Dear design office,

We make turf machines and sell them through dealers to clubs and councils. Their groundsmen lose half a day to each pitch with string and a push marker. We want a robot that finds its own way by satellite and paints the lines. We expect to sell 400 a year.

One filling must mark a full-size football pitch, about 700 m of line. Line width is set by hand, from 50 to 100 mm, and lines must lie within 20 mm of the plan. No wheel may follow over the fresh line. The robot must take the jug we already sell paint in: ten litres, 12 kg full, about 280 mm long, 176 wide and 280 high, with a DIN 45 neck and a base that slopes down 14 degrees towards the neck end.

It should travel at 2 m/s, climb a 1 in 10 bank with a full jug, and run five hours on a charge. A fresh battery must go in without tools. To pass store doors and fit an estate car it may be 800 mm long, 600 wide and 600 high, hoses included. Two people lift it, so keep it under 28 kg without paint.

It works in rain and strong sun and gets hosed down. It must notice a person or a goalpost ahead. The stop button must work without software and halt the robot from full speed within a metre.

Dealers do the repairs. They must be able to change a drive, a pump or a hose with ordinary hand tools.

Parts and assembly should cost us no more than 3,000 euros, and all tooling together 20,000. We are a sheet-metal and machining firm with no moulding presses, and two people will do the final assembly.

Kind regards,
Product manager

# The design

## What the pitch asks for

Loaded, the robot weighs 25 + 12 = 37 kg, or 363 N. On a 1 in 10 bank that pulls back with 36 N. Grass adds about 8 % of the weight, 29 N. The drives must therefore push 65 N.

For bumps I put half the loaded weight on any one wheel and triple it: 363 / 2 × 3 = 545 N. For lifting, each of two handles takes half the weight, doubled for a jerk: 363 N.

## Where jug, nozzle and drives go

| Choice | Taken | Alternative | Why the alternative loses |
|---|---|---|---|
| Wheels | two driven at the rear, free caster at the nose | four driven | two more drives to pay for, and tyres that scrub the turf in a spot turn |
| Jug height | sunk between the wheels | on the deck | 219 deck + 280 jug + 139 hose arch = 638 mm, over the 600 limit |
| Jug position | rear, mass centre 122 mm ahead of the axle | over the nose, at 400 mm | drive wheels would carry 2 kg of its 12, against 9 |
| Nozzle | 12 mm ahead of the axle | at the nose | the aerial is 148 mm ahead of the nozzle, so 1° of heading error moves the line 2.6 mm; a nozzle at 600 mm would move it 7.7 mm |
| Drive | motors in the hubs | in-line geared motors inboard | even at 600 mm width, 64 mm remains between guide plate and wheel after the leg |
| Shell | formed from sheet | injection moulded | a mould this large would take the whole tooling budget |

The jug stands on the right and the nozzle hangs on the left, at y = 108. A 100 mm line ends at y = 158 and the left tyre begins at 214, so the wheel runs 56 mm clear of wet paint. The caster passes before the paint falls.

## Hub motors on flat legs

With 190 mm tyres, 65 N needs 65 × 0.095 / 2 = 3.1 N m a wheel. The direct-drive motors give 5 N m rated and 12 peak. At 2 m/s the climb takes 130 W from two 150 W motors.

Each axle is fixed and hollow, and the motor's lead leaves through it. A bump bends it at the clamping flat: 545 N × 29 mm / 265 mm³ = 60 MPa, and even doubled at the flat's sharp ends that stays under stainless 303's yield of 190. A 6001 bearing locates the drum. A 6903 in the cover floats by 0.5 mm, so the two never fight. A lip seal and an O-ring keep water out.

The axle lies in a saddle under a milled leg, held by a cap with two M6 screws. That joint is also how a dealer takes a wheel off.

## A deck with its back cut away

Jug and spray tool leave only two 60 mm wings at the rear of the deck, and the wheels hang from them. Upright sheets make up the stiffness: a flange along each edge, a handle bracket along each wing, the jug tray on the right and the tool wall on the left. The last two also brace the legs.

At the nose a 4 mm plate doubles the 3 mm deck. With the caster turned forwards, its contact is 102 mm ahead of x = 490. There 545 N gives 56 N m, of which the plate takes about 70 %: 39 N m / 693 mm³ = 56 MPa on average. The sheet yields at about 160, but the peak beside the caster's 68 mm flange is still to be worked out.

The mass limit rules out steel. Even 2 mm steel would add an estimated 5 kg to the chassis and pass 28 kg.

## Keeping the line's width

A 65° flat fan lands 100 mm wide from 78 mm up, and 50 mm wide from 39. The whole tool slides 90 mm on the wall, and the nozzle slides 70 mm on the tool. Two guide plates move in 25 mm each, from 100 to 50 apart. Hand screws lock everything. Fully down, the plates clear hard ground by 4 mm.

The pump gives 2 l/min. A 1.7 mm orifice returns the surplus to the jug, so paint keeps moving when the valve shuts. I estimate 2.4 bar at the nozzle while painting, or 0.36 l/min. At 1.1 m/s, 700 m takes 10.6 minutes and 3.8 litres. The tray follows the jug's 14° base, so the last paint runs to the suction tube.

## Pieces and how they are made

| Pieces | Material | Process | What it asks of the shape |
|---|---|---|---|
| Deck, tunnel, tray, tool wall, brackets | aluminium 5052-H32, mostly 3 mm | laser, press brake | inside radius of one thickness, straight folds |
| Legs | 6061-T6 | milled from flat bar | one outline for both sides |
| Drums, motor covers | 6061-T6, painted | turned | related seats on one axis |
| Axles | stainless 303 | turned, milled | flat, slot and keyway in one set-up |
| Rail, nozzle slide, guide plates | stainless 304, 3 mm | laser, press brake | bare metal, so dried paint scrapes off |
| Handles | 6061-T4 tube 22 × 2 | bent | 70 mm radius |
| Fork | A356 | investment cast | die parts along the middle of the legs |
| Caster stem | 42CrMo4 | turned | threads at both ends |
| Shell | white ASA, 3 mm | vacuum formed | 3° and 4° draft, no undercut |

At 400 a year, laser and press brake need no tools of their own. The costly tools are the shell's forming tool and the fork's wax die. Motors, bearings, battery, pump, valve, fittings, buttons and the electronics box are bought.

The shell stands on the deck's ledges, held by shoulder screws: 7 mm shoulders in 9 mm holes let it grow 1 mm each way in the sun.

## Power, wires and the stop

Five hours from a 400 Wh pack allows 80 W on average. Pump, valve and computer take 24 + 6 + 5 = 35 W, which leaves 45 W. Rolling at 1.1 m/s needs 29 × 1.1 = 32 W at the tyres, and the 13 W left must also cover the boards and all motor and converter losses. The pack slides into a tunnel under the deck from the left and locks with a key.

The stop button has two contacts. One opens the supply relay. The other turns off both motor drivers and drops relays that short the windings through resistors. Both act by wire alone. Two ultrasonic sensors look out through the nose.

One sealed box holds the boards. Motors, pump, valve and aerial unplug outside it. Slit grommets and split glands let every harness except the motors' own leads be made and tested with its plugs on. The valve's cable and hose hang in loops long enough for both slides.

## Building and repairing it

The chassis is riveted in a jig. Legs and hub motors follow, then caster, electronics, pump, spray tool and handles. Cables come next, then the shell, lowered over the handles, and the bumper. Battery and jug go in last.

For a repair, the dealer lifts out the jug, removes 15 bumper screws and the bumper, pulls one plug through the jug bay and lifts the shell. A wheel then needs its plug, its cable ties and two cap screws; the pump its plug, its push-in hoses and four nuts.

## Check against the brief

- **Size:** met, 710 × 525 × 523 mm of 800 × 600 × 600 over tyres, bumper, hub caps and hose arch. With the caster turned forwards the length is 775 mm.
- **Mass:** 25 kg without paint, under 28, but the brakes named below must add less than 3. The handles' brackets have yet to be checked at 363 N.
- **Speed and bank:** drive torque met, 3.1 of 5 N m. Grip on wet grass is to be tested.
- **Five hours:** to be tested at 1.1 m/s, once the losses are summed. Missed if painting at 2 m/s, with 35 + 58 = 93 W against 80: that needs a larger pack, or the buyer must be asked if 1.1 m/s will do.
- **One pitch a filling:** to be tested; 3.8 of 10 litres by calculation.
- **Line width:** settings met from 50 to 100 mm. Edge sharpness is to be tested.
- **Within 20 mm of plan:** to be tested. On a 1 in 10 side slope the aerial, 428 mm up, leans out 43 mm, so the control board must get a tilt sensor, not in the model yet.
- **Wheels off fresh paint:** met along a line, by 56 mm. At corners and crossings it depends on the route, to be tested.
- **Jug:** 176 mm wide in a 182 mm tray, but on its way in and out its front clears the shell's edge by only 2 mm; full jugs must be measured.
- **Battery without tools:** met, by plug-in dock and key.
- **Stop within a metre:** to be tested; my estimate is 0.5 to 0.7 m. On a 1 in 10 bank not met without the brakes named below, as the slope's 36 N beats the grass's 29 N and the robot creeps on.
- **Obstacles, rain and hosing:** to be tested.
- **Strong sun:** not shown; the shell's growth and the sealed box's heat need sums.
- **Repairs with hand tools:** met for pump and hoses. A new hub motor's encoder must then have its zero taught, so a drive stays open until the robot can do that itself.
- **Cost and tooling:** not costed; parts, tools and the two assemblers' hours must be added up before release. Folded sheet, a single forming tool for the shell and bought motors serve it.

The model still has no holding brake, so a stopped robot can creep on a steep bank and run into someone. Before release each drive wheel must get a brake that holds without power, tested with a full jug on a 1 in 10 bank; the brakes add mass, and to stay released the pair must take well under the 13 W that rolling leaves (45 − 32), or the five hours are lost.

Weak spots, of which I accept only the first:
- Reaching the boards means taking out 15 bumper screws and four in the box's lid.
- The left wing still twists somewhat under its wheel; how far at 545 N must be calculated.
- If a guide plate catches at the motors' peak thrust, 2 × 12 / 0.095 = 253 N, the rail's slotted shelf sees about 320 MPa and bends. It must be stiffened, or the plates made to give way first.

design.py (build123d, millimetres) builds the pieces and their assembly, and ends with product, the parts list, where each made piece names the folder of its shop programs. Its other words: bodies: what moves as one, the first standing still; joins: how the copies of a body hold; joints: a tree, each at 0 in the pose drawn; stops: copies that meet at the end of a range; rolls: how it runs on the floor; order: each copy with the way it comes from, and how far; show: about six seconds of the product at work; along: threaded on before the wire is fixed; carries: the load of its use; yearly: how many are made in a year; spec: the ratings, loads, sizes and flows of such a product; drives: what moves each axis; tools: tool points with their payload; harnesses: wires and cables with their ends, holds and runs, cut to length. Part 1 of 3:

FILE: design.py
import functools
import math

from build123d import *


# x forward, y left, z up. The chassis datum is on the ground under the middle of the rear axle;
# shell and sheet-metal pieces of the chassis share it as their origin.

# ---- Shell, bumper, handles
NOSE_X, REAR_X = 353, -33                     # centre of the round nose; rear end of the shell
RIM_Z, RIM_R, RIM_PLAY = 219, 247, 0.1        # lower edge of the shell, trimmed just clear of the deck's ledges
SHELL_T, SKIRT_DRAFT, DOME_DRAFT = 3, 3, 4
SHOULDER_LINE = [(-60, 298), (-5, 336), (50, 360), (120, 373), (210, 378), (310, 375), (410, 363), (510, 343), (630, 308)]
CROWN_LINE = [(80, 459), (150, 464), (210, 465), (280, 463), (350, 453), (420, 433), (490, 404), (580, 352)]
SHOULDER_EDGE_R, DOME_EDGE_R, DOME_FOOT_R, REAR_CORNER_R = 13, 16, 6, 15
DOME_X, DOME_R, DOME_Z = 369, 188, 378        # the dome's plan, at shoulder height
DOME_REAR_X, NOTCH_X, NOTCH_Y = 102, 258, 14
BAY_Y, BAY_LEDGE = 187, 8                     # opening for jug and spray tool
RECESS_Y, RECESS_W, RECESS_Z, RECESS_LIP_Z = -94, 100, 418, 444
BUTTONS = {"stop": (365, -70), "pump": (322, -70), "nozzle": (322, -117)}
BUTTON_HOLE = 22.3                            # IEC 60947-5-1
PORT_Z, PORT_D, PORT_ANGLE, NOSE_SCREW_ANGLE = 275, 24, 10, 30
BUMPER_H, BUMPER_T, BUMPER_EDGE_R, BUMPER_PITCH = 32, 15, 12, 110
BUMPER_Z = RIM_Z + BUMPER_H / 2
BUMPER_SINK_D, BUMPER_SINK = 14, 8            # holes in the fender's face, over the screw heads
BUMPER_WALL, BUMPER_BACK = 3, 5
HANDLE_X, HANDLE_Y, HANDLE_SPAN, HANDLE_TOP_Z, HANDLE_FOOT_Z = 206, 219, 190, 426, 250
HANDLE_D, HANDLE_WALL, HANDLE_BEND_R, HANDLE_SLOT_W = 22, 2, 70, 25
HANDLE_BOLT_Z = (260, 300)
PLUG_D, PLUG_L, PLUG_HEAD = 17.8, 60, (20, 8)   # bonded into the legs, so that the screws clamp solid metal
BAY_OUTLINE = [(REAR_X - 30, -BAY_Y), (NOTCH_X - BAY_LEDGE, -BAY_Y), (NOTCH_X - BAY_LEDGE, NOTCH_Y - BAY_LEDGE),
               (DOME_REAR_X - BAY_LEDGE, NOTCH_Y - BAY_LEDGE), (DOME_REAR_X - BAY_LEDGE, BAY_Y), (REAR_X - 30, BAY_Y)]
BAY_CORNER_R = 11
SHOULDER_D, SHOULDER_L, SHELL_HOLE = 7, 8, 9  # the shell floats on the screws' shoulders, free to grow in the sun
BUMPER_NUT, NOSE_SPACER = (5, 7.1, 4), (5.3, 8, 5)   # bore, outside, length

# ---- Holes
SIDES = (1, -1)                               # left, right
CLEAR = {3: 3.4, 4: 4.5, 5: 5.5, 6: 6.6}      # ISO 273, medium
CLINCH = {4: (5.4, 7.9, 2), 5: (6.4, 8.7, 2), 6: (8.7, 11, 4)}   # self-clinching nuts: hole, body, height
RIVET_HOLE, STANDOFF_D = 4.9, 4.2
GROMMET_HOLES = {"motor": 24, "valve": 14, "battery": 18}   # each passes the plug of its lead

# ---- Chassis: aluminium sheet, inside bend radius one thickness
T = 3
DECK_Z, DECK_R, DECK_REAR_X, TAB_W, TAB_TOP = 216, 242, -29, 26, 246
DECK_TOP = DECK_Z + T
WING_Y, DIVIDE_Y = 182, 6                     # inner edge of the deck's wings; the wall between jug and tool
TUNNEL_X, TUNNEL_Y, TUNNEL_Z, FLANGE = (256, 402), (-229, 232), 141, 23
KEY_Y, KEY_Z, KEY_SLOT_Y, KEY_SLOT_H, KEY_RING_R = 170, 176, 144, 38, 13
TRAY_LOW, TRAY_SLOPE, TRAY_LEAN, TRAY_L, TRAY_KNEE = (67, 99), 14, 22, 190, 60
TRAY_BACK, TRAY_TAB = 132, (7, 32, 38)        # the back wall reaches nearly to the full jug's mass centre
TRAY_TAB_Y = -WING_Y - 0.04                   # the tab folds just clear of the side wall
TRAY_RIVETS, TRAY_HOLES = [(75, 128), (90, 123)], [(164, 141), (237, 173)]
WALL_X, WALL_Z, WALL_TOP, WALL_ARM_Z = 87, 110, 441, 165
WING_RIVET_Y, DIVIDE_RIVET_Y = WING_Y + 11.5, DIVIDE_Y + 11.5
BRACKET_Y, BRACKET_FRONT, BRACKET_TOP = HANDLE_Y - HANDLE_D / 2, 458, 315
TIE_X, TIE_Z, VALVE_TIE, MOTOR_TIE = (40, 150, 260), 240, (66, 255), (45, 190)   # pairs of holes for cable ties
WING_RIVETS = [(x, WING_RIVET_Y) for x in (65, 140, 215)]
BRACKET_SCREWS = [(x, WING_RIVET_Y) for x in (275, 308)]
MAST_X, MAST_Y, MAST_TOP, MAST_REACH = (112, 208), 29, 428, 145
MAST_RIVETS = [(x, DIVIDE_RIVET_Y) for x in (MAST_X[0] + 15, MAST_X[1] - 15)]
TUNNEL_RIVETS = [*[(TUNNEL_X[1] + 12, y) for y in (-125, 100)], *[(TUNNEL_X[0] - 12, y) for y in (45, 100, 170, 222)]]
CORNER_RIVETS = [(TUNNEL_X[1] + 12, WING_RIVET_Y)]
NOSE_T, NOSE_PLATE = 4, [(427, 203), (BRACKET_FRONT, 203), (490, 140), (580, 40)]   # doubles the deck from the caster to both brackets
LAP_RIVETS = [(444, WING_RIVET_Y)]
LEDGE_W = 16                                                           # two lugs and the deck's rear edge carry the shell's rim
NOSE_RIVETS = [(x, 135) for x in (439, 475)]
LIP_RIVETS = [(y, 234) for y in (30, 152, 170)]
LIP_RELIEF_W, LIP_RELIEF_L = 6, 12            # a round-ended slot parts the stiff lip from the left wing, which twists under its wheel
DIVIDE_RIVETS = [(72, 135), (72, 195)]
BATTERY_ENTRY, ENTRY_D = (440, -15), 30
DECK_GROMMETS = {"motor": (205, 72), "valve": (175, 50)}
WALL_GROMMETS = {"motor": (157, 194), "valve": (36, 194)}
DOCK_GROMMET = (-170, 196)                    # the loop of leads leaves the tunnel's wall
CLIP_BORE, CLIP_LIFT = 4.4, 4
LEG_W, LEG_T, LEG_SCREW_X, LEG_SIDE_Z = 60, 26, 18, 188
BRACE_X, BRACE_Z, BRACE_SCREW_Z = 58, 140, 150   # behind the wheel, the tool wall's arm reaches down the left leg to a second pair of screws
CAP_W, CAP_H, CAP_Y = 16, 12, 17

# ---- Hub motors; z runs outward from the wheel's inner face
WHEEL_R, WHEEL_W, WHEEL_Y = 95, 44, 214
SEAT_D, RIM_D, RIM_LIP, TYRE_STRETCH = 136, 142, 4, 5
TREAD_BLOCKS, TREAD_DEPTH, TREAD_GAP = 32, 2, 4
SPOKES, RIB_W, RIB_GAP, POCKET_R, POCKET_DEPTH = 5, 2.5, 5, (33, 65), 2
HUB_CAP_D, HUB_CAP_T, HUB_CAP_PCD, HUB_CAP_RELIEF = 58, 4.5, 45, (22, 2.9)
MAGNET_D, MAGNET_BORE, MAGNET_Z, DRUM_FLOOR = 120, 106, (12, 32), 35
DRUM_STEP_D, COVER_PCD, COVER_SCREWS = 114, 128, 6
COVER_T, COVER_BOSS, COVER_GROOVE = 8.5, (44, 5), (117.5, 5, 7)
AXLE_D, AXLE_BORE, AXLE_END, AXLE_FLAT, AXLE_COLLAR = 17, 8, -27, 6, (20, 22)
CLAMP_D, SEAL_RAMP = 15, (-6, -3.3)           # the seal's lip clears the flat and rides up a 20 degree cone
AXLE_TIP, CIRCLIP_GROOVE = 46.3, (11.5, 1.1)  # DIN 471 12 x 1: the drum's bearing locates the wheel
END_FLOAT = 0.5                               # the cover's bearing floats on the axle
MANDREL_TAP = (5, 8)                          # for the 12 mm mandrel that guides the magnets over the stator
ENCODER_RING, ENCODER_PEGS = (38, 50, 2), [(-22, s * 6) for s in SIDES]
LEAD_SLOT, KEY_SIZE, KEY_AT = (15.5, 12, 7), (10, 5, 3), 29            # key DIN 6885 5 x 5
BEARINGS = {"608": (8, 22, 7), "6001": (12, 28, 8), "6202": (15, 35, 11), "6903": (17, 30, 7)}   # all sealed on both sides
SEAL, BEARING_PRESS = (17, 25, 4), 0.012

# ---- Caster
SWIVEL_X, TRAIL, CASTER_R, CASTER_W = 541, 51, 87.5, 45
FORK_TOP, FORK_BOSS_D, FORK_GAP, FORK_ARCH, FORK_SEAT = 210, 35, 52, 184, 34.5
# Height, middle ahead of the swivel axis, length, width
FORK_ROWS = [(73, -54, 8, 65), (77, -53, 21, 69), (87, -50, 30, 71), (104, -41, 37, 72), (125, -31, 45, 74), (150, -20, 52, 76),
             (170, -12, 56, 76), (184, -7, 56, 70), (195, -3, 48, 54), (203, 0, 30, 30)]
CASTER_HUB_W = 40
HOUSING_D, HOUSING_FLANGE, HOUSING_PCD, HOUSING_DEPTH, HOUSING_LIP = 44, (68, 6), 56, 46, (29, 3)
STEM_COLLAR, STEM_SHOULDER, STEM_FLATS, STEM_HOLE = (28, 7.5), 20, 24, 30
STEM_THREAD, STEM_FOOT, STEM_TIP = 16, 24, 19
# The caster's stack is 0.4 short of the cast gap; the nut draws the legs in
SPACERS = {"swivel inner": (15.2, 20, 24), "swivel outer": (30, 34.8, 24), "caster inner": (8.2, 12, 26), "caster side": (8.2, 12, 5.8)}

# ---- Spray tool: stainless sheet
TOOL_T, TOOL_X, TOOL_Y, LINE_W = 3, 12, 108, (50, 100)
PLATE_R, PLATE_LOW, SHELF_Z, FAN = 58, 34, 118, 65
# Each plate has two long ears, staggered to pass the other plate's; a screw and a pin in each run in the shelf's slots
EAR_X, EAR_W, EAR_L, EAR_SCREW, EAR_PIN = (25, -48), 20, 76, 13, 69
RAIL_Y, RAIL_TOP, SLOT_W = (62, 136), 378, 8.3
TOOL_TRAVEL, NOZZLE_TRAVEL = (-30, 60), (-40, 30)                      # fully down, the plates clear hard ground by 4
WALL_STUDS = [(76, z) for z in (205, 310, 335)]
RAIL_STUDS = [(TOOL_Y, z) for z in (223, 248, 273)]
ARM_Z, SLIDE_W, HOLDER_L, VALVE_H = 175, 32, 68, 60
BUSH = (5.2, 8, 15, TOOL_T + 0.3, 3)          # bore, neck, head, neck length, head height

# ---- Paint circuit
JUG_Y, JUG_W, JUG_FRONT, JUG_TOP, JUG_NECK, NECK_LEAN, LID_HOLE_X = -88, 176, 248, 377, (18, 354), 15, 11
JUG_REAR, JUG_WAIST = -32, (230, 232)
GRIP_X, GRIP_Z, GRIP_WELL = 122, 344, (90, 72)   # a sunk handle over the full jug's mass centre
HOSE_D, LANCE_L, LANCE_OUT = 8, 332, 86
BULKHEADS = {"suction": (147, 325), "return": (168, 325), "feed": (48, 265)}
BULKHEAD_D, BULKHEAD_REACH, ORIFICE = 14, 19, 1.7   # the return orifice holds 2.4 bar while painting, 3.4 with the valve shut
PUMP_X, PUMP_Y, PUMP_AXIS, PUMP_PORT_Y, BUFFER_H = 228, 135, 34, 16, 10
PUMP_FEET = [(x, s * 32) for x in (62, 118) for s in SIDES]

# ---- Electrics
BATTERY, BATTERY_Y = (136, 380, 65), 32
WEAR_STRIP = (20, 340, 6)                     # keeps the battery from hopping off its lock bolt
GUIDE_STRIP, GUIDE_STRIP_Y = (20, 290, 1.5), -10   # on both walls: they centre the battery within 0.5
CONTACTS, CONTACT_D, CONTACT_L = [(s * 20, 30) for s in SIDES], 5, 12
PILOT_D, PILOT_L, PILOT_Z = 14, 22, 30        # the dock's pilot enters before the contacts and takes the side loads
DOCK_SCREWS = [(sum(TUNNEL_X) / 2 + s * 30, -185) for s in SIDES]
# The electronics box, its boards and its glands
BOX_AT, BOX, BOX_WALL, LID_H = (385, -15), (240, 190, 72), 3, 18
BOX_SCREWS = [(sx * 106, sy * 55) for sx in SIDES for sy in SIDES]
BOX_LUGS = [(sx * 105, sy * (BOX[1] / 2 + 8)) for sx in SIDES for sy in SIDES]
INSERT_DEPTH = 4.8
LID_SCREWS = [(sx * (BOX[0] / 2 - 9), sy * (BOX[1] / 2 - 9)) for sx in SIDES for sy in SIDES]
CARRIER_T, CARRIER_Z, STANDOFF_L, BOARD_T, BOARD_INSET = 2, DECK_TOP + 6, 8, 1.6, 4
BOARD_Z = CARRIER_Z + STANDOFF_L
BOARD_SIZES = {"drive": (90, 84), "power": (100, 74), "control": (100, 66)}
BOARD_PLACES = [("drive", -55, 44), ("drive", -55, -44), ("power", 50, -49), ("control", 50, 46)]
GLAND_Z = 52
SOCKETS, SHELL_SOCKET = [(-120, 68, (-1, 0, 0)), (-45, -95, (0, -1, 0))], (-88, -95, (0, -1, 0))
GLANDS = {"valve": (-120, 38, (-1, 0, 0)), "pump": (50, 95, (0, 1, 0)), "computer": (15, 95, (0, 1, 0))}
AERIAL_GLAND, AERIAL_GLAND_D = (85, 95, (0, 1, 0)), 12
MOTOR_SOCKET_D, SHELL_SOCKET_D, SOCKET_OUT, SOCKET_IN, GLAND_D, FLOOR_GLAND_D = 17, 12, 12, 12, 16, 20
AERIAL_AT, AERIAL_PITCH = (160, 96), 68
COMPUTER_AT, COMPUTER_PITCH = (160, 360), 80
SONAR_R, SONAR_T, SONAR_H, SONAR_HOLE = 235.8, 2, 36, 20


# ---- Features that many pieces share

def tan(degrees):
    return math.tan(math.radians(degrees))


def polar(r, degrees):
    return Vector(r, 0).rotate(Axis.Z, degrees)


def facing(point, z_dir, x_dir=None):
    return Plane(Vector(point), x_dir=x_dir, z_dir=z_dir).location


def across(y):
    """The upright plane at y, with x and z as its coordinates; it extrudes toward -y."""
    return Plane.XZ.offset(-y)


UP, DOWN, FORE, AFT, LEFT, RIGHT = (0, 0, 1), (0, 0, -1), (1, 0, 0), (-1, 0, 0), (0, 1, 0), (0, -1, 0)
ON_BASE = (Align.CENTER, Align.CENTER, Align.MIN)


def spin(*profile, mode=Mode.ADD):
    """Revolves a closed profile of (diameter, z) about z."""
    with BuildSketch(Plane.XZ) as half:
        Polygon(*[(d / 2, z) for d, z in profile], align=None)
    revolve(half.sketch, Axis.Z, mode=mode)


def rod(d, start, length, way=UP, mode=Mode.ADD):
    """A cylinder from a point, or from a height on the z axis."""
    with Locations(facing(start if isinstance(start, (tuple, Vector)) else (0, 0, start), way)):
        Cylinder(d / 2, length, align=ON_BASE, mode=mode)


def bore(d, start, length, way=UP):
    rod(d, start, length, way, Mode.SUBTRACT)


def hexagon(flats, z, height, mode=Mode.ADD):
    with BuildSketch(Plane.XY.offset(z)) as outline:
        RegularPolygon(flats / 2, 6, major_radius=False)
    extrude(outline.sketch, height, mode=mode)


def corners(u0, u1, v0, v1):
    return [(u0, v0), (u1, v0), (u1, v1), (u0, v1)]


def plate(plane, outline, t, holes=(), slots=(), radius=0, mode=Mode.ADD):
    """A flat face of a piece. A third number rounds that corner of the outline; holes: (diameter, centres); slots: (width, from, to)."""
    with BuildSketch(plane) as flat:
        Polygon(*[tuple(p)[:2] for p in outline], align=None)
        for p in map(tuple, outline):
            if r := (p[2] if len(p) > 2 else radius):
                fillet(flat.vertices().sort_by_distance(p[:2])[0], r)
        for d, centres in holes:
            with Locations(*centres):
                Circle(d / 2, mode=Mode.SUBTRACT)
        for width, a, b in slots:
            SlotCenterPoint((Vector(a) + Vector(b)) / 2, b, width, mode=Mode.SUBTRACT)
    extrude(flat.sketch, t, dir=plane.z_dir, mode=mode)


def bend(a, b, u, v, t=T):
    """A bend of inside radius t. From a to b runs the line where the inside faces would meet; u and v point along the two legs."""
    a, b, u, v = map(Vector, (a, b, u, v))
    half, middle = math.radians(u.get_angle(v)) / 2, (u + v).normalized()
    centre = a + middle * t / math.sin(half)
    ways = [(a + u * t / math.tan(half) - centre) / t, -middle, (a + v * t / math.tan(half) - centre) / t]
    inner, outer = ([centre + w * r for w in ways] for r in (t, 2 * t))
    section = Face(Wire([Edge.make_three_point_arc(*inner), Edge.make_line(inner[2], outer[2]),
                         Edge.make_three_point_arc(*outer[::-1]), Edge.make_line(outer[0], inner[0])]))
    extrude(section, (b - a).length, dir=(b - a).normalized())


def ring(inside, outside, length, edge=0):
    with BuildPart() as part:
        spin((inside, 0), (outside, 0), (outside, length), (inside, length))
        if edge:
            chamfer(part.edges().filter_by(GeomType.CIRCLE).group_by(SortBy.RADIUS)[-1], edge)
    return part.part


# ---- Shell, bumper, handles

def on_rim(s, r, z):
    """A place on the U-shaped outline of radius r, s along the bumper from the nose; its z axis points outward."""
    quarter = (RIM_R + BUMPER_T) * math.pi / 2
    turn = max(-1, min(1, s / quarter)) * math.pi / 2
    out = Vector(math.cos(turn), math.sin(turn), 0)
    return Plane(Vector(NOSE_X - max(abs(s) - quarter, 0), 0, z) + out * r, x_dir=(0, 0, 1), z_dir=out).location


def on_nose(angle, r):
    return [on_rim(s * math.radians(angle) * (RIM_R + BUMPER_T), r, PORT_Z) for s in SIDES]


def bumper_screws(r):
    return [on_rim(k * BUMPER_PITCH, r, BUMPER_Z) for k in range(-7, 8)]


def above(line, inset):
    """All that lies above a side profile, lowered by inset."""
    curve = Edge.make_spline([Vector(x, 0, z) for x, z in line])
    points = [curve @ (k / 16) + (curve % (k / 16)).cross(Vector(0, -inset, 0)) for k in range(17)]
    with BuildPart() as cutter:
        with BuildSketch(Plane.XZ.offset(-300)):
            with BuildLine():
                top = Spline(*[(p.X, p.Z) for p in points])
                Polyline(top @ 1, (points[-1].X, 600), (points[0].X, 600), top @ 0)
            make_face()
        extrude(amount=600)
    return cutter.part


def skirt_body(inset, foot_z):
    with BuildPart() as skirt:
        less = inset + (foot_z - RIM_Z) * tan(SKIRT_DRAFT)
        r, rear = RIM_R - less, REAR_X + less
        with BuildSketch(Plane.XY.offset(foot_z)) as plan:
            with BuildLine():
                Polyline((NOSE_X, r), (rear, r), (rear, -r), (NOSE_X, -r))
                ThreePointArc((NOSE_X, -r), (NOSE_X + r, 0), (NOSE_X, r))
            make_face()
        extrude(amount=400 - foot_z)
        draft([f for f in skirt.faces() if abs(f.normal_at().Z) < 0.5], Plane.XY.offset(foot_z), SKIRT_DRAFT)
        fillet([e for e in skirt.edges() if e.center().X < 0 and abs((e % 0.5).Z) > 0.9], REAR_CORNER_R - inset)
        add(above(SHOULDER_LINE, inset), mode=Mode.SUBTRACT)
        fillet(skirt.faces().sort_by(Axis.Z)[-1].edges(), SHOULDER_EDGE_R - inset)
    return skirt.part


def dome_body(inset, foot_z=300):
    with BuildPart() as dome:
        less = inset + (foot_z - DOME_Z) * tan(DOME_DRAFT)
        r = DOME_R - less
        with BuildSketch(Plane.XY.offset(foot_z)):
            with BuildLine():
                Polyline((DOME_X, r), (DOME_REAR_X + less, r), (DOME_REAR_X + less, NOTCH_Y + less),
                         (NOTCH_X + less, NOTCH_Y + less), (NOTCH_X + less, -r), (DOME_X, -r))
                ThreePointArc((DOME_X, -r), (DOME_X + r, 0), (DOME_X, r))
            make_face()
        extrude(amount=480 - foot_z)
        draft([f for f in dome.faces() if abs(f.normal_at().Z) < 0.5], Plane.XY.offset(foot_z), DOME_DRAFT)
        corners = ShapeList(e for e in dome.edges() if e.center().X < DOME_X - 10 and abs((e % 0.5).Z) > 0.9)
        hollow = corners.sort_by_distance((NOTCH_X, NOTCH_Y, DOME_Z))[0]
        fillet([e for e in corners if e != hollow], DOME_EDGE_R + 3 - inset)
        fillet(dome.edges().sort_by_distance(hollow.center())[0], 18 + inset)
        add(above(CROWN_LINE, inset), mode=Mode.SUBTRACT)
        fillet(dome.faces().sort_by(Axis.Z)[-1].edges(), DOME_EDGE_R - inset)
        recess = recess_body(inset)
        before = dome.part
        add(recess, mode=Mode.SUBTRACT)
        fillet(new_edges(before, recess, combined=dome.part), 6 - inset)
    return dome.part


def recess_body(inset):
    """The button recess: a level floor that runs out through the crown, with a lip at its back."""
    floor, lip = RECESS_Z - inset, RECESS_LIP_Z - inset
    with BuildPart() as recess:
        with BuildSketch(Plane.XZ.offset(-RECESS_Y)) as side:
            back = inset * tan(30)
            Polygon((230, lip), (284 - back, lip), (299 - back, floor), (500, floor), (500, 490), (230, 490), align=None)
            fillet(side.vertices().sort_by_distance((284, lip))[0], 10 - inset)
            fillet(side.vertices().sort_by_distance((299, floor))[0], 10 + inset)
        extrude(amount=RECESS_W / 2 + inset, both=True)
        draft(recess.faces().filter_by(Axis.Y), Plane.XY.offset(RECESS_Z), -6)
        fillet([e for e in recess.edges() if abs((e % 0.5).Y) < 0.5 and e.center().Z < lip + 1], 7 + inset)
    return recess.part


@functools.cache
def skin(inset, foot_z):
    """The shell's outer form (inset 0) or its inner form (inset by the wall), solid down to foot_z."""
    skirt, dome = skirt_body(inset, foot_z), dome_body(inset)
    with BuildPart() as form:
        add(skirt)
        add(dome)
        fillet(new_edges(skirt, dome, combined=form.part), DOME_FOOT_R + inset)
    return form.part


def make_shell():
    with BuildPart() as shell:
        add(skin(0, RIM_Z + RIM_PLAY))
        add(skin(SHELL_T, RIM_Z - 20), mode=Mode.SUBTRACT)
        with BuildSketch(Plane.XY.offset(RIM_Z - 1)) as bay:
            Polygon(*BAY_OUTLINE, align=None)
            fillet(bay.vertices().filter_by(lambda v: v.X > 0), BAY_CORNER_R)
            with Locations((HANDLE_X, HANDLE_Y), (HANDLE_X, -HANDLE_Y)):
                SlotCenterToCenter(HANDLE_SPAN, HANDLE_SLOT_W)
        extrude(amount=200, mode=Mode.SUBTRACT)
        with Locations(*[(x, y, RECESS_Z) for x, y in BUTTONS.values()]):
            Hole(BUTTON_HOLE / 2, 8)
        with Locations(*on_nose(PORT_ANGLE, RIM_R)):
            Hole(PORT_D / 2, 15)
        with Locations(*bumper_screws(RIM_R)):
            Hole(SHELL_HOLE / 2, 15)
        with Locations(*on_nose(NOSE_SCREW_ANGLE, RIM_R)):
            Hole(CLEAR[5] / 2, 15)
    return shell.part


def make_bumper():
    with BuildPart() as bumper:
        with BuildLine(Plane.XY.offset(BUMPER_Z)) as rim:
            Line((REAR_X, -RIM_R), (NOSE_X, -RIM_R))
            ThreePointArc((NOSE_X, -RIM_R), (NOSE_X + RIM_R, 0), (NOSE_X, RIM_R))
            Line((NOSE_X, RIM_R), (REAR_X, RIM_R))
        with BuildSketch(Plane.YZ.offset(REAR_X)) as section:
            face, top = -RIM_R - BUMPER_T, RIM_Z + BUMPER_H
            Polygon((face, RIM_Z), (-RIM_R, RIM_Z), (BUMPER_H * tan(SKIRT_DRAFT) - RIM_R, top), (face, top), align=None)
            fillet(section.vertices().group_by(Axis.X)[0], BUMPER_EDGE_R)
            with BuildLine():
                back = Line((-RIM_R - BUMPER_BACK, RIM_Z + BUMPER_WALL), (-RIM_R - BUMPER_BACK, top - BUMPER_WALL))
                ThreePointArc(back @ 1, (face + BUMPER_WALL, BUMPER_Z), back @ 0)
            make_face(mode=Mode.SUBTRACT)
        sweep(path=rim.wire())
        with Locations(*bumper_screws(RIM_R + BUMPER_T)):
            CounterBoreHole(SHOULDER_D / 2, BUMPER_SINK_D / 2, BUMPER_SINK, BUMPER_T + 2)
    return bumper.part


def make_handle():
    half, height = HANDLE_SPAN / 2, HANDLE_TOP_Z - HANDLE_FOOT_Z
    with BuildPart() as handle:
        with BuildLine():
            FilletPolyline((-half, 0, 0), (-half, 0, height), (half, 0, height), (half, 0, 0), radius=HANDLE_BEND_R)
        with BuildSketch():
            with Locations((-half, 0)):
                Circle(HANDLE_D / 2)
                Circle(HANDLE_D / 2 - HANDLE_WALL, mode=Mode.SUBTRACT)
        sweep()
        with BuildSketch(Plane.XZ):
            with Locations(*[(x, z - HANDLE_FOOT_Z) for x in (-half, half) for z in HANDLE_BOLT_Z]):
                Circle(CLEAR[6] / 2)
        extrude(amount=HANDLE_D, both=True, mode=Mode.SUBTRACT)
    return handle.part


PLUG_PROFILE = [(PLUG_D - 2, PLUG_L), (PLUG_D, PLUG_L - 1.5), (PLUG_D, 0), (PLUG_HEAD[0], 0), (PLUG_HEAD[0], -PLUG_HEAD[1])]
PLUG_HOLES = [*[(CLEAR[6], z - HANDLE_FOOT_Z) for z in HANDLE_BOLT_Z], (4, -PLUG_HEAD[1] / 2)]


def make_handle_plug():   # its head stops on the tube's end, and a pin through the head clocks it while the glue cures
    with BuildPart() as plug:
        spin((0, -PLUG_HEAD[1]), *PLUG_PROFILE[::-1], (0, PLUG_L))
        for d, z in PLUG_HOLES:
            bore(d, (0, -PLUG_D, z), 2 * PLUG_D, LEFT)
    return plug.part


# ---- Chassis

HANDLE_BOLTS = [(HANDLE_X + s * HANDLE_SPAN / 2, z) for s in SIDES for z in HANDLE_BOLT_Z]
LEG_TOP_SCREWS = [(s * LEG_SCREW_X, WING_RIVET_Y) for s in SIDES]
LEG_SIDE_SCREWS = [(s * LEG_SCREW_X, LEG_SIDE_Z) for s in SIDES]
WALL_ARM_SCREWS = LEG_SIDE_SCREWS + [(s * LEG_SCREW_X, BRACE_SCREW_Z) for s in SIDES]
BRACE_SCREWS = [(s, x, z) for s, places in zip(SIDES, (WALL_ARM_SCREWS, LEG_SIDE_SCREWS)) for x, z in places]
HOUSING_SCREWS = [polar(HOUSING_PCD / 2, 45 + 90 * k) for k in range(4)]
TRAY_UP, TRAY_BACKWARD = polar(1, TRAY_SLOPE), polar(1, 90 + TRAY_LEAN)


def both_sides(points):
    return [(x, s * y) for s in SIDES for x, y in points]


def shifted(points, by):
    return [tuple(Vector(p) + Vector(by))[:2] for p in points]


def grommet_holes(places):
    return [(GROMMET_HOLES[lead], [at]) for lead, at in places.items()]


def make_deck():
    edge, front, lip = DECK_R - 2 * T, TUNNEL_X[0] - 2, WALL_X + 2 * T
    step = math.degrees(BUMPER_PITCH / (RIM_R + BUMPER_T))
    facets = [-90, *[k * step for k in range(-3, 4)], 90]
    nose = [Vector(NOSE_X, 0) + polar(edge / math.cos(math.radians(b - a) / 2), (a + b) / 2) for a, b in zip(facets, facets[1:])]
    outline = [(REAR_X, -edge, 5), *nose, (REAR_X, edge, 5), (REAR_X, WING_Y, 3), (lip + T, WING_Y), (lip + T, DIVIDE_Y, 3),
               (front, DIVIDE_Y, 3), (front, -WING_Y, 3), (REAR_X, -WING_Y, 3)]
    with BuildPart() as deck:
        plate(Plane.XY.offset(DECK_Z), outline, T, [
            (RIVET_HOLE, both_sides(WING_RIVETS + CORNER_RIVETS + LAP_RIVETS + NOSE_RIVETS) + MAST_RIVETS + TUNNEL_RIVETS), (CLEAR[6], both_sides(LEG_TOP_SCREWS)),
            *grommet_holes(DECK_GROMMETS), (ENTRY_D, [BATTERY_ENTRY]), (STEM_HOLE, [(SWIVEL_X, 0)]),
            (CLEAR[6], shifted(HOUSING_SCREWS, (SWIVEL_X, 0))), (CLINCH[6][0], both_sides(BRACKET_SCREWS)),
            (CLINCH[4][0], shifted(BOX_LUGS, BOX_AT) + shifted(PUMP_FEET, (PUMP_X, PUMP_Y)))],
            [(LIP_RELIEF_W, (lip, WING_Y), (lip + LIP_RELIEF_L, WING_Y))])
        for s in SIDES:                                                   # ledges for the shell
            plate(Plane((NOSE_X, 0, DECK_Z), x_dir=polar(1, s * 1.5 * step), z_dir=UP), corners(edge - 10, RIM_R, -LEDGE_W / 2, LEDGE_W / 2), T, radius=2)
        screws = bumper_screws(DECK_R - T)
        for place in screws[4:-4]:                                        # tabs round the nose
            out = place.z_axis.direction
            side, foot = Vector(UP).cross(out), Vector(place.position.X, place.position.Y, DECK_TOP)
            bend(foot - side * TAB_W / 2, foot + side * TAB_W / 2, -out, UP)
            high = TAB_TOP - DECK_TOP
            plate(Plane(foot, x_dir=side, z_dir=out), [(-TAB_W / 2, T), (TAB_W / 2, T), (TAB_W / 2, high, 6), (-TAB_W / 2, high, 6)], T,
                  [(BUMPER_NUT[1], [(0, BUMPER_Z - DECK_TOP)])])
        start = DECK_REAR_X + 12
        for s in SIDES:                                                   # side flanges
            bend((start, s * (DECK_R - T), DECK_TOP), (NOSE_X, s * (DECK_R - T), DECK_TOP), (0, -s, 0), UP)
            plate(across(s * DECK_R), [(start, DECK_TOP + T), (NOSE_X, DECK_TOP + T), (NOSE_X, TAB_TOP, 6), (start, TAB_TOP, 6)], s * T,
                  [(BUMPER_NUT[1], [(p.position.X, BUMPER_Z) for p in screws[:4]])])
        y0, y1 = DIVIDE_Y + 12, WING_Y - 3                                # lip for the tool wall
        bend((lip, y0, DECK_TOP), (lip, y1, DECK_TOP), FORE, UP)
        plate(Plane.YZ.offset(lip - T), [(y0, DECK_TOP + T), (y1, DECK_TOP + T), (y1, TAB_TOP, 4), (y0, TAB_TOP, 4)], T, [(RIVET_HOLE, LIP_RIVETS)])
    return deck.part


def make_nose_plate():
    with BuildPart() as doubler:
        plate(Plane.XY.offset(DECK_Z - NOSE_T), NOSE_PLATE + [(x, -y) for x, y in NOSE_PLATE[::-1]], NOSE_T,
              [(RIVET_HOLE, both_sides(NOSE_RIVETS + LAP_RIVETS)), (STEM_HOLE, [(SWIVEL_X, 0)]), (CLINCH[6][0], shifted(HOUSING_SCREWS, (SWIVEL_X, 0))),
               (10, shifted(BOX_LUGS[:2], BOX_AT))], [(ENTRY_D, Vector(BATTERY_ENTRY) - (ENTRY_D, 0), BATTERY_ENTRY)], radius=8)
    return doubler.part


def make_battery_tunnel():
    (x0, x1), (y0, y1), floor, top = TUNNEL_X, TUNNEL_Y, TUNNEL_Z + T, DECK_Z - T
    start, middle = y0 + 2 * T, (x0 + x1) / 2
    with BuildPart() as tunnel:
        plate(Plane.XY.offset(TUNNEL_Z), corners(x0 + 2 * T, x1 - 2 * T, y0 + 2 * T, y1), T, [(CLEAR[5], DOCK_SCREWS)],
              [(9.5, (middle - 2, KEY_Y), (middle + 2, KEY_Y))])          # for the lock bolt
        bend((x1 - T, y0 + T, floor + T + 1), (x1 - T, y0 + T, top - T - 1), LEFT, AFT)   # the end wall folds round the front corner
        plate(across(y0 + T), [(x0, TUNNEL_Z, 3), (x1 - 2 * T, TUNNEL_Z, 2), (x1 - 2 * T, DECK_Z - 0.5, 2), (x0, DECK_Z - 0.5, 2)], T)
        for x, out, a, b in ((x0, -1, DIVIDE_Y + FLANGE + 3, y1), (x1, 1, start, y1 - 12)):
            bend((x - out * T, start, floor), (x - out * T, y1, floor), (-out, 0, 0), UP)
            plate(Plane.YZ.offset(x), corners(start, y1, floor + T, top - T), -out * T, grommet_holes({"battery": DOCK_GROMMET}) * (out > 0))
            bend((x, a, top), (x, b, top), (out, 0, 0), DOWN)
            plate(Plane.XY.offset(top), [(x + out * T, a), (x + out * FLANGE, a, 5), (x + out * FLANGE, b, 5), (x + out * T, b)], T,
                  [(RIVET_HOLE, TUNNEL_RIVETS + both_sides(CORNER_RIVETS))])
        plate(Plane.YZ.offset(x1 - T), corners(KEY_SLOT_Y, y1 + 30, KEY_Z - KEY_SLOT_H / 2, KEY_Z + KEY_SLOT_H / 2), T, radius=14, mode=Mode.SUBTRACT)
    return tunnel.part


def make_jug_tray():
    low, normal, top = Vector(TRAY_LOW), polar(1, TRAY_SLOPE + 90), DECK_Z - T
    right, left = -WING_Y + T, DIVIDE_Y - T
    space = lambda p, y: Vector(p.X, y, p.Y)
    setback = T / tan(TRAY_UP.get_angle(TRAY_BACKWARD) / 2)
    near, far = low + TRAY_UP * (setback + 2), low + TRAY_UP * TRAY_L
    heel, toe = near + normal * T, far + normal * T
    knee = heel + TRAY_BACKWARD * TRAY_KNEE - Vector(8, 0)
    tab, forward = [low + TRAY_BACKWARD * along for along in TRAY_TAB[:2]], polar(1, TRAY_LEAN)
    with BuildPart() as tray:
        floor = Plane(space(low, 0), x_dir=space(TRAY_UP, 0), z_dir=space(normal, 0))
        plate(floor, corners(setback, TRAY_L, right + T, left - T), -T, [(10, [(22, JUG_Y + s * 60) for s in SIDES])])   # with two drains
        bend(space(low, right + T), space(low, left - T), space(TRAY_UP, 0), space(TRAY_BACKWARD, 0))
        back = Plane(space(low, 0), x_dir=space(TRAY_BACKWARD, 0), z_dir=space(polar(1, 180 + TRAY_LEAN), 0))
        plate(back, [(setback, right + T), (TRAY_BACK, right + T, 5), (TRAY_BACK, left - T, 5), (setback, left - T)], T)
        plate(back, corners(*TRAY_TAB[:2], TRAY_TAB_Y + T, right + T), T)
        bend(space(tab[0], TRAY_TAB_Y), space(tab[1], TRAY_TAB_Y), LEFT, space(forward, 0))   # a tab ties the back wall to the side
        plate(across(TRAY_TAB_Y), [tab[0] + forward * T, *[p + forward * TRAY_TAB[2] + (0, 0, 4) for p in tab], tab[1] + forward * T], T, [(4.1, TRAY_RIVETS)])
        plate(across(right), [heel, toe, (toe.X, top - T), (-LEG_W / 2, top - T, 3), (-LEG_W / 2, WALL_ARM_Z + 8, 5), knee, heel + TRAY_BACKWARD * TRAY_TAB[2]], T,
              [(CLEAR[5], LEG_SIDE_SCREWS), (4.1, TRAY_RIVETS), (5, TRAY_HOLES[:1])])
        plate(across(left + T), [heel, toe, (toe.X, top - T), (knee.X, top - T, 5), knee], T, [(RIVET_HOLE, DIVIDE_RIVETS), (5, TRAY_HOLES[1:])])
        plate(across(left + T), [(108, 134), (228, 164), (228, 198), (108, 198)], T, radius=5, mode=Mode.SUBTRACT)   # window on the paint level
        for y, out, start, rivets in ((right, -1, 50, both_sides(WING_RIVETS)), (left, 1, 100, MAST_RIVETS)):
            bend(space(near, y), space(far, y), (0, -out, 0), space(normal, 0))
            y, end = y + out * T, 230
            bend((start, y, top), (end, y, top), (0, out, 0), DOWN)
            plate(Plane.XY.offset(top), [(start, y + out * T), (end, y + out * T), (end, y + out * FLANGE, 5), (start, y + out * FLANGE, 5)], T, [(RIVET_HOLE, rivets)])
    return tray.part


def make_tool_wall():
    right, left, arm_top = DIVIDE_Y + T, WING_Y - T, DECK_Z - 4
    with BuildPart() as wall:
        plate(Plane.YZ.offset(WALL_X), [(right + T, WALL_Z), (RAIL_Y[1] + 4, WALL_Z, 8), (left - T - 8, WALL_ARM_Z), (left - T, WALL_ARM_Z), (left - T, DECK_TOP + 2, 1.5),
                                        (WING_Y - 0.5, DECK_TOP + 2, 3), (WING_Y - 0.5, 350, 10), (RAIL_Y[1] + 4, WALL_TOP, 10), (right + T, WALL_TOP)], T,
              [(RIVET_HOLE, LIP_RIVETS), (5, WALL_STUDS), (BULKHEAD_D + 0.2, BULKHEADS.values()), *grommet_holes(WALL_GROMMETS)])
        bend((WALL_X, right, WALL_Z), (WALL_X, right, WALL_TOP), LEFT, AFT)
        plate(across(right), [(WALL_X - T, WALL_Z), (WALL_X - T, WALL_TOP), (73, WALL_TOP, 5), (50, 335, 20), (60, WALL_Z, 5)], T,
              [(RIVET_HOLE, DIVIDE_RIVETS), (4, shifted([(-4.5, 0), (4.5, 0)], VALVE_TIE))])
        bend((WALL_X, left, WALL_ARM_Z), (WALL_X, left, arm_top), RIGHT, AFT)
        plate(across(WING_Y), [(WALL_X - T, WALL_ARM_Z), (WALL_X - T, arm_top), (-LEG_W / 2, arm_top, 4), (-LEG_W / 2, BRACE_Z, 4),
                               (LEG_W / 2, BRACE_Z, 10), (BRACE_X, WALL_ARM_Z, 15)], T,
              [(CLEAR[5], WALL_ARM_SCREWS), (4, shifted([(0, -4.5), (0, 4.5)], MOTOR_TIE))])
    return wall.part


def make_left_handle_bracket():
    inside = BRACKET_Y - T
    with BuildPart() as bracket:
        plate(Plane.XY.offset(DECK_TOP), [(DECK_REAR_X, WING_Y, 3), (BRACKET_FRONT, WING_Y, 5), (BRACKET_FRONT, inside - T), (DECK_REAR_X, inside - T)], T,
              [(RIVET_HOLE, WING_RIVETS + CORNER_RIVETS + LAP_RIVETS), (CLEAR[6], LEG_TOP_SCREWS + BRACKET_SCREWS)])
        bend((DECK_REAR_X, inside, DECK_TOP + T), (BRACKET_FRONT, inside, DECK_TOP + T), RIGHT, UP)
        plate(across(BRACKET_Y), [(DECK_REAR_X, DECK_TOP + 2 * T), (BRACKET_FRONT, DECK_TOP + 2 * T), (BRACKET_FRONT, TAB_TOP, 8), (320, BRACKET_TOP, 20),
                                  (85, BRACKET_TOP, 20), (DECK_REAR_X + 4, 255, 8)], T,
              [(CLINCH[6][0], HANDLE_BOLTS), (5, [(x, TIE_Z + s * 6) for x in TIE_X for s in SIDES])])
    return bracket.part


def make_right_handle_bracket():
    with BuildPart() as bracket:
        add(make_left_handle_bracket())
        mirror(about=Plane.XZ, mode=Mode.REPLACE)
    return bracket.part


AERIAL_SCREWS = [(AERIAL_AT[0], AERIAL_AT[1] + s * AERIAL_PITCH / 2) for s in SIDES]
COMPUTER_SCREWS = [(COMPUTER_AT[0], COMPUTER_AT[1] + s * COMPUTER_PITCH / 2) for s in SIDES]


def make_aerial_bracket():   # its top is the aerial's ground plane
    (x0, x1), foot, under = MAST_X, DECK_TOP + T, MAST_TOP - T
    with BuildPart() as bracket:
        plate(Plane.XY.offset(DECK_TOP), [(x0, DIVIDE_Y + 1, 4), (x1, DIVIDE_Y + 1, 4), (x1, MAST_Y - T), (x0, MAST_Y - T)], T, [(RIVET_HOLE, MAST_RIVETS)])
        bend((x0, MAST_Y, foot), (x1, MAST_Y, foot), RIGHT, UP)
        plate(across(MAST_Y + T), corners(x0, x1, foot + T, under - T), T, [(CLINCH[4][0], COMPUTER_SCREWS)])
        bend((x0, MAST_Y + T, under), (x1, MAST_Y + T, under), LEFT, DOWN)
        plate(Plane.XY.offset(under), [(x0, MAST_Y + 2 * T), (x1, MAST_Y + 2 * T), (x1, MAST_REACH, 15), (x0, MAST_REACH, 15)], T, [(CLINCH[4][0], AERIAL_SCREWS)])
    return bracket.part


def make_sensor_bracket():   # four facets about the nose's axis
    half = (NOSE_SCREW_ANGLE - PORT_ANGLE) / 2

    def face_line(r, radius):
        ends = [polar(r, s * NOSE_SCREW_ANGLE) + polar(14, s * (NOSE_SCREW_ANGLE + 90)) for s in (-1, 1)]
        folds = [polar(r / math.cos(math.radians(half)), k * 2 * half) for k in (-1, 0, 1)]
        return [ends[0], *[(p.X, p.Y, radius) for p in folds], ends[1]]

    with BuildPart() as bracket:
        plate(Plane.XY.offset(-SONAR_H / 2), face_line(SONAR_R, 2 * SONAR_T) + face_line(SONAR_R - SONAR_T, SONAR_T)[::-1], SONAR_H)
        for angle, d in ((PORT_ANGLE, SONAR_HOLE), (NOSE_SCREW_ANGLE, CLINCH[5][0])):
            for s in SIDES:
                bore(d, polar(SONAR_R - 5, s * angle), 10, polar(1, s * angle))
    return bracket.part


LEG_TOP, LEG_FOOT = DECK_Z - WHEEL_R, 1 - AXLE_FLAT   # from the axle; the cap bears on the flat, 1 short of the leg
LEG_OUTLINE = corners(-LEG_W / 2, LEG_W / 2, LEG_FOOT, LEG_TOP)
LEG_SADDLE = CLAMP_D + 0.04


def make_leg():
    """Origin on the axle, in the leg's inner face; y runs up the leg, z outward."""
    with BuildPart() as leg:
        plate(Plane.XY, LEG_OUTLINE, LEG_T, slots=[(LEG_SADDLE, (0, -20), (0, 0))], radius=2)
        for s in SIDES:
            bore(6, (s * LEG_SCREW_X, LEG_TOP, WING_RIVET_Y - WING_Y), 17, RIGHT)
            bore(6, (s * LEG_SCREW_X, LEG_FOOT, CAP_Y), 15, LEFT)
        for x, z in WALL_ARM_SCREWS:                                      # one leg serves both sides
            bore(5, (x, z - WHEEL_R, 0), 12)
    return leg.part


def make_axle_cap():
    with BuildPart() as cap:
        plate(Plane.XY, corners(-LEG_W / 2, LEG_W / 2, -CAP_W / 2, CAP_W / 2), CAP_H, [(CLEAR[6], [(s * LEG_SCREW_X, 0) for s in SIDES])])
    return cap.part


# ---- Hub motor

FLAT_Z, AXLE_BORE_TIP = WING_Y + CAP_Y - WHEEL_Y, AXLE_COLLAR[1] - 0.5
TIP_D, DRUM_BEARING_D, COVER_BEARING_D = BEARINGS["6001"][0], BEARINGS["6001"][1] - BEARING_PRESS, BEARINGS["6903"][1] - BEARING_PRESS
COVER_SEAT_Z, DRUM_SEAT_Z = COVER_T - BEARINGS["6903"][2], WHEEL_W - BEARINGS["6001"][2]
AXLE_OUTER = [(TIP_D - 0.8, AXLE_TIP), (TIP_D, AXLE_TIP - 0.4), (TIP_D, DRUM_SEAT_Z), (AXLE_D - 1, DRUM_SEAT_Z), (AXLE_D, DRUM_SEAT_Z - 0.5),
              (AXLE_D, AXLE_COLLAR[1]), AXLE_COLLAR]
AXLE_INNER = [(CLAMP_D - 1.2, AXLE_END), (CLAMP_D, AXLE_END + 1.5), (CLAMP_D, SEAL_RAMP[0]), (AXLE_D, SEAL_RAMP[1]), (AXLE_D, COVER_T + END_FLOAT),
              (AXLE_COLLAR[0], COVER_T + END_FLOAT)]
DRUM_OUTSIDE = [(SEAT_D - 1, RIM_LIP), (SEAT_D, RIM_LIP + 1), (SEAT_D, WHEEL_W - RIM_LIP), (RIM_D, WHEEL_W - RIM_LIP)]
DRUM_LIP = [(RIM_D - 3, WHEEL_W), (RIM_D, WHEEL_W - 1.5)]
DRUM_INSIDE = [(MAGNET_D + 1, RIM_LIP), (MAGNET_D, RIM_LIP + 0.9), (MAGNET_D, MAGNET_Z[1]), (DRUM_STEP_D, MAGNET_Z[1]), (DRUM_STEP_D, DRUM_FLOOR),
               (25, DRUM_FLOOR)]
DRUM_SEAT = [(DRUM_BEARING_D + 1, WHEEL_W), (DRUM_BEARING_D, WHEEL_W - 0.5), (DRUM_BEARING_D, DRUM_SEAT_Z), (DRUM_INSIDE[-1][0], DRUM_SEAT_Z)]
SPIGOT_D, RING_PILOT_D, RING_PILOT_Z = MAGNET_D - 0.04, ENCODER_RING[0] - 0.04, COVER_T + 1.5
COVER_SPIGOT = [(RING_PILOT_D - 0.8, RING_PILOT_Z), (RING_PILOT_D, RING_PILOT_Z - 0.4), (RING_PILOT_D, COVER_T),
                (SPIGOT_D - 1, COVER_T), (SPIGOT_D, COVER_T - 0.5), (SPIGOT_D, RIM_LIP), (RIM_D, RIM_LIP)]
COVER_BACK = [(COVER_BOSS[0] - 2, -COVER_BOSS[1]), (COVER_BOSS[0], 1 - COVER_BOSS[1]), (COVER_BOSS[0], 0), (RIM_D - 3, 0), (RIM_D, 1.5)]
COVER_INSIDE = [(COVER_BEARING_D + 1, RING_PILOT_Z), (COVER_BEARING_D, RING_PILOT_Z - 0.5), (COVER_BEARING_D, COVER_SEAT_Z), (26, COVER_SEAT_Z), (26, 1), (22, 1)]
SEAL_SEAT = [(SEAL[1] + 0.8, -COVER_BOSS[1]), (SEAL[1], -SEAL[2]), (SEAL[1], 0), (COVER_INSIDE[-1][0], 0)]   # DIN 3760
COVER_HOLES = [polar(COVER_PCD / 2, 360 * (k + 0.5) / COVER_SCREWS) for k in range(COVER_SCREWS)]
HUB_CAP_TAP = 5   # blind, so that no water passes into the motor
HUB_CAP_HOLES = [polar(HUB_CAP_PCD / 2, 360 * k / SPOKES) for k in range(SPOKES)]


def make_axle():
    with BuildPart() as axle:
        spin((0, AXLE_END), *AXLE_INNER, *AXLE_OUTER[::-1], (0, AXLE_TIP))
        spin(*corners(CIRCLIP_GROOVE[0], AXLE_D, WHEEL_W, WHEEL_W + CIRCLIP_GROOVE[1]), mode=Mode.SUBTRACT)
        bore(MANDREL_TAP[0], AXLE_TIP, MANDREL_TAP[1], DOWN)
        spin((0, AXLE_END), (AXLE_BORE, AXLE_END), (AXLE_BORE, AXLE_BORE_TIP - AXLE_BORE / 2 * tan(20)), (0, AXLE_BORE_TIP), mode=Mode.SUBTRACT)
        plate(Plane.YZ.offset(AXLE_FLAT), corners(-10, 10, FLAT_Z - CAP_W / 2 - 0.2, FLAT_Z + CAP_W / 2 + 0.2), 5, mode=Mode.SUBTRACT)
        for floor, (z, length, width) in ((0, LEAD_SLOT), (AXLE_D / 2 - KEY_SIZE[2], (KEY_AT, *KEY_SIZE[:2]))):
            with BuildSketch(Plane.YZ.offset(floor)):
                with Locations((0, z)):
                    SlotOverall(length, width, rotation=90)
            extrude(amount=12, mode=Mode.SUBTRACT)
    return axle.part

def drum_pockets():
    """Five sunk fields between five pairs of ribs."""
    with BuildSketch() as fields:
        Circle(POCKET_R[1])
        Circle(POCKET_R[0], mode=Mode.SUBTRACT)
        with PolarLocations(POCKET_R[1] / 2 + 10, SPOKES):
            Rectangle(POCKET_R[1], RIB_GAP + 2 * RIB_W, mode=Mode.SUBTRACT)
        fillet(fields.vertices(), 4.5)
    return fields.sketch


def make_drum():
    with BuildPart() as drum:
        spin(*DRUM_OUTSIDE, *DRUM_LIP[::-1], *DRUM_SEAT, *DRUM_INSIDE[::-1])
        with BuildSketch(Plane.XY.offset(WHEEL_W)):
            add(drum_pockets())
            with PolarLocations(sum(POCKET_R) / 2, SPOKES):
                SlotOverall(POCKET_R[1] - POCKET_R[0], RIB_GAP)
        extrude(amount=-POCKET_DEPTH, mode=Mode.SUBTRACT)
        for p in COVER_HOLES:
            bore(4, (p.X, p.Y, RIM_LIP), 10)
        for p in HUB_CAP_HOLES:
            bore(3, (p.X, p.Y, WHEEL_W), HUB_CAP_TAP, DOWN)
    return drum.part


def make_motor_cover():
    root, z0, z1 = COVER_GROOVE
    with BuildPart() as cover:
        spin(*COVER_BACK, *COVER_SPIGOT[::-1], *COVER_INSIDE, *SEAL_SEAT[::-1])
        spin((root, z0), (RIM_D, z0), (RIM_D, z1), (root, z1), mode=Mode.SUBTRACT)
        with Locations(*COVER_HOLES):
            Hole(CLEAR[4] / 2)
    return cover.part


HUB_CAP_EDGE = [(HUB_CAP_D - 2, HUB_CAP_T), (HUB_CAP_D, HUB_CAP_T - 1), (HUB_CAP_D, 0)]
SINK_D = 6.8   # ISO 10642 M3


def make_hub_cap():
    with BuildPart() as cap:
        spin((0, 0), *HUB_CAP_EDGE[::-1], (0, HUB_CAP_T))
        bore(HUB_CAP_RELIEF[0], 0, HUB_CAP_RELIEF[1])
        with Locations(*[(p.X, p.Y, HUB_CAP_T) for p in HUB_CAP_HOLES]):
            CounterSinkHole(CLEAR[3] / 2, SINK_D / 2, counter_sink_angle=90)
    return cap.part


def tread(radius, width, blocks, depth, gap):
    """Staggered, slanted grooves from both shoulders."""
    grooves = [Rot(0, 0, 360 * (k + (s > 0) / 2) / blocks) * Pos(radius - depth + 5, 0, s * (width / 4 + 3)) * Rot(s * 20, 0, 0) for s in SIDES for k in range(blocks)]
    with Locations(*grooves):
        Box(10, gap, width / 2, mode=Mode.SUBTRACT)


def make_drive_tyre():
    half, rim, seat = WHEEL_W / 2, RIM_D - TYRE_STRETCH, SEAT_D - TYRE_STRETCH
    with BuildPart() as tyre:
        spin((rim, -half), (2 * WHEEL_R, 1.5 - half), (2 * WHEEL_R, half - 1.5), (rim, half), (rim, half - RIM_LIP), (seat, half - RIM_LIP),
             (seat, RIM_LIP - half), (rim, RIM_LIP - half))
        fillet(tyre.edges().filter_by(GeomType.CIRCLE).group_by(SortBy.RADIUS)[-1], 7)
        tread(WHEEL_R, WHEEL_W, TREAD_BLOCKS, TREAD_DEPTH, TREAD_GAP)
    return tyre.part


def make_stator():
    with BuildPart() as stator:
        with BuildSketch(Plane.XY.offset(MAGNET_Z[0] + 1)):
            Circle(MAGNET_BORE / 2 - 0.5)
            Circle(30, mode=Mode.SUBTRACT)
            with PolarLocations(52, 27):
                Rectangle(6, 2.5, mode=Mode.SUBTRACT)
        extrude(amount=MAGNET_Z[1] - MAGNET_Z[0] - 2)
        spin((70, 13), (74, 10.5), (92, 10.5), (96, 13), (96, 31), (92, 33.5), (74, 33.5), (70, 31))               # winding heads
        spin((0, AXLE_COLLAR[1]), (62, AXLE_COLLAR[1]), (62, 26), (30, 26), (30, 34), (0, 34))                     # web and hub
        bore(AXLE_D + 0.04, 0, WHEEL_W)
        for x, y in ENCODER_PEGS:
            bore(3, (x, y, AXLE_COLLAR[1]), 4)
        plate(Plane.XY.offset(AXLE_COLLAR[1]), corners(0, AXLE_D / 2 + 2.3, -KEY_SIZE[1] / 2, KEY_SIZE[1] / 2), 14, mode=Mode.SUBTRACT)
    return stator.part


def make_magnet_ring():
    with BuildPart() as rotor:
        with BuildSketch():
            Circle(MAGNET_D / 2 - 0.02)
            Circle(MAGNET_BORE / 2, mode=Mode.SUBTRACT)
            with PolarLocations(MAGNET_BORE / 2, 30):
                Rectangle(6, 1.5, mode=Mode.SUBTRACT)
        extrude(amount=MAGNET_Z[1] - MAGNET_Z[0])
    return rotor.part


def make_encoder_head():
    with BuildPart() as head:
        plate(Plane.XY, corners(-27, -17, -10, 10), 10.5, radius=2)
        for x, y in ENCODER_PEGS:
            rod(2.95, (x, y, 0), 13.5)
    return head.part


def make_circlip():
    with BuildPart() as circlip:
        rod(14.4, (0, 0.4, 0), 1)
        plate(Plane.XY, corners(-5, 5, -8.6, -3), 1, [(1.7, [(s * 3.3, -6.7) for s in SIDES])], radius=1.5)
        bore(CIRCLIP_GROOVE[0], 0, 1)
        plate(Plane.XY, corners(-1.6, 1.6, -10, 0), 1, mode=Mode.SUBTRACT)
    return circlip.part


def make_parallel_key():
    with BuildPart() as key:
        with BuildSketch(Plane.YZ):
            SlotOverall(*KEY_SIZE[:2], rotation=90)
        extrude(amount=KEY_SIZE[1])
    return key.part


def make_o_ring():
    with BuildPart() as seal:
        Torus(COVER_GROOVE[0] / 2 + 0.75, 0.75)
    return seal.part


def make_bearing_ring(size, outer):
    inside, outside, width = BEARINGS[size]
    race = inside + 0.32 * (outside - inside)
    return ring(race + 0.1, outside, width, 0.3) if outer else ring(inside, race, width)


# ---- Caster

STEM_D, SWIVEL_BEARING_D, SWIVEL_BEARING_W = BEARINGS["6202"]
SWIVEL_BORE = SWIVEL_BEARING_D - BEARING_PRESS
STEM_SEAT = DECK_TOP - FORK_TOP
STEM_END = STEM_SEAT + HOUSING_DEPTH - 0.5
STEM_UPPER = [(8, STEM_END + STEM_TIP), (10, STEM_END + STEM_TIP - 1), (10, STEM_END), (STEM_D - 1, STEM_END), (STEM_D, STEM_END - 0.5), (STEM_D, STEM_SEAT),
              (STEM_SHOULDER, STEM_SEAT), (STEM_SHOULDER, STEM_COLLAR[1]), STEM_COLLAR]
STEM_LOWER = [(STEM_THREAD - 3, -STEM_FOOT), (STEM_THREAD, 1.5 - STEM_FOOT), (STEM_THREAD, 0), (STEM_COLLAR[0], 0)]
STEM_RELIEFS = [(7.8, STEM_END, 3), (STEM_THREAD - 3, -4, 4)]   # thread reliefs: diameter, start, width
HOUSING_OUTSIDE = [(HOUSING_D - 2, HOUSING_DEPTH + HOUSING_LIP[1]), (HOUSING_D, HOUSING_DEPTH + HOUSING_LIP[1] - 1), (HOUSING_D, HOUSING_FLANGE[1]), HOUSING_FLANGE]
HOUSING_INSIDE = [(SWIVEL_BORE + 1, 0), (SWIVEL_BORE, 0.5), (SWIVEL_BORE, HOUSING_DEPTH), (HOUSING_LIP[0], HOUSING_DEPTH), (HOUSING_LIP[0], HOUSING_DEPTH + HOUSING_LIP[1])]
SPOT_FACE_D = 20


def fork_casting():
    """Origin on the ground under the swivel axis."""
    with BuildPart() as fork:
        for z, x, length, width in FORK_ROWS:
            with BuildSketch(Plane.XY.offset(z)):
                with Locations((x, 0)):
                    RectangleRounded(length, width, length * (0.3 if z < 180 else 0.4))
        loft()
        rod(FORK_BOSS_D, FORK_ARCH + 2, FORK_TOP - FORK_ARCH - 2)
        boss = fork.faces().filter_by(GeomType.CYLINDER)[0]
        fillet(boss.edges().filter_by(GeomType.BSPLINE), 3)
        plate(Plane.YZ.offset(-80), [(-FORK_GAP / 2, 60), (FORK_GAP / 2, 60), (FORK_GAP / 2, FORK_ARCH, 20), (-FORK_GAP / 2, FORK_ARCH, 20)], 130, mode=Mode.SUBTRACT)
    return fork.part


def make_fork():
    with BuildPart() as fork:
        add(fork_casting())
        bore(STEM_THREAD, FORK_ARCH - 2, 40)
        bore(8.1, (-TRAIL, -50, CASTER_R), 100, LEFT)
        for s in SIDES:
            bore(SPOT_FACE_D, (-TRAIL, s * FORK_SEAT, CASTER_R), 10, (0, s, 0))
    return fork.part


def make_stem():
    with BuildPart() as stem:
        spin((0, -STEM_FOOT), *STEM_LOWER, *STEM_UPPER[::-1], (0, STEM_UPPER[0][1]))
        for d, z, width in STEM_RELIEFS:
            spin(*corners(d, STEM_SHOULDER, z, z + width), mode=Mode.SUBTRACT)
        for s in SIDES:
            plate(Plane.XY, corners(-10, 10, s * STEM_FLATS / 2, s * STEM_COLLAR[0]), STEM_COLLAR[1], mode=Mode.SUBTRACT)
    return stem.part


def make_swivel_housing():
    with BuildPart() as housing:
        spin((HOUSING_FLANGE[0], 0), *HOUSING_OUTSIDE[::-1], *HOUSING_INSIDE[::-1])
        with Locations(*HOUSING_SCREWS):
            Hole(CLEAR[6] / 2)
    return housing.part


def make_swivel_inner_spacer():
    return ring(*SPACERS["swivel inner"])


def make_swivel_outer_spacer():
    return ring(*SPACERS["swivel outer"])


def make_caster_inner_spacer():
    return ring(*SPACERS["caster inner"])


def make_caster_side_spacer():
    return ring(*SPACERS["caster side"])


def make_caster_rim():
    _, seat, width = BEARINGS["608"]
    with BuildPart() as rim:
        spin((82, -5), (100, -16), (106, -19), (116, -19), (116, -16), (108, -15), (108, 15), (116, 16), (116, 19), (106, 19), (100, 16), (82, 5))
        with BuildSketch() as web:
            Circle(42)
            with PolarLocations(27.5, 3, start_angle=60):
                Ellipse(12, 21, mode=Mode.SUBTRACT)
        extrude(web.sketch, 5, both=True)
        rod(29, -CASTER_HUB_W / 2, CASTER_HUB_W)
        bore(18, -CASTER_HUB_W / 2, CASTER_HUB_W)
        for s in SIDES:
            bore(seat - 0.06, s * CASTER_HUB_W / 2, width, (0, 0, -s))
    return rim.part
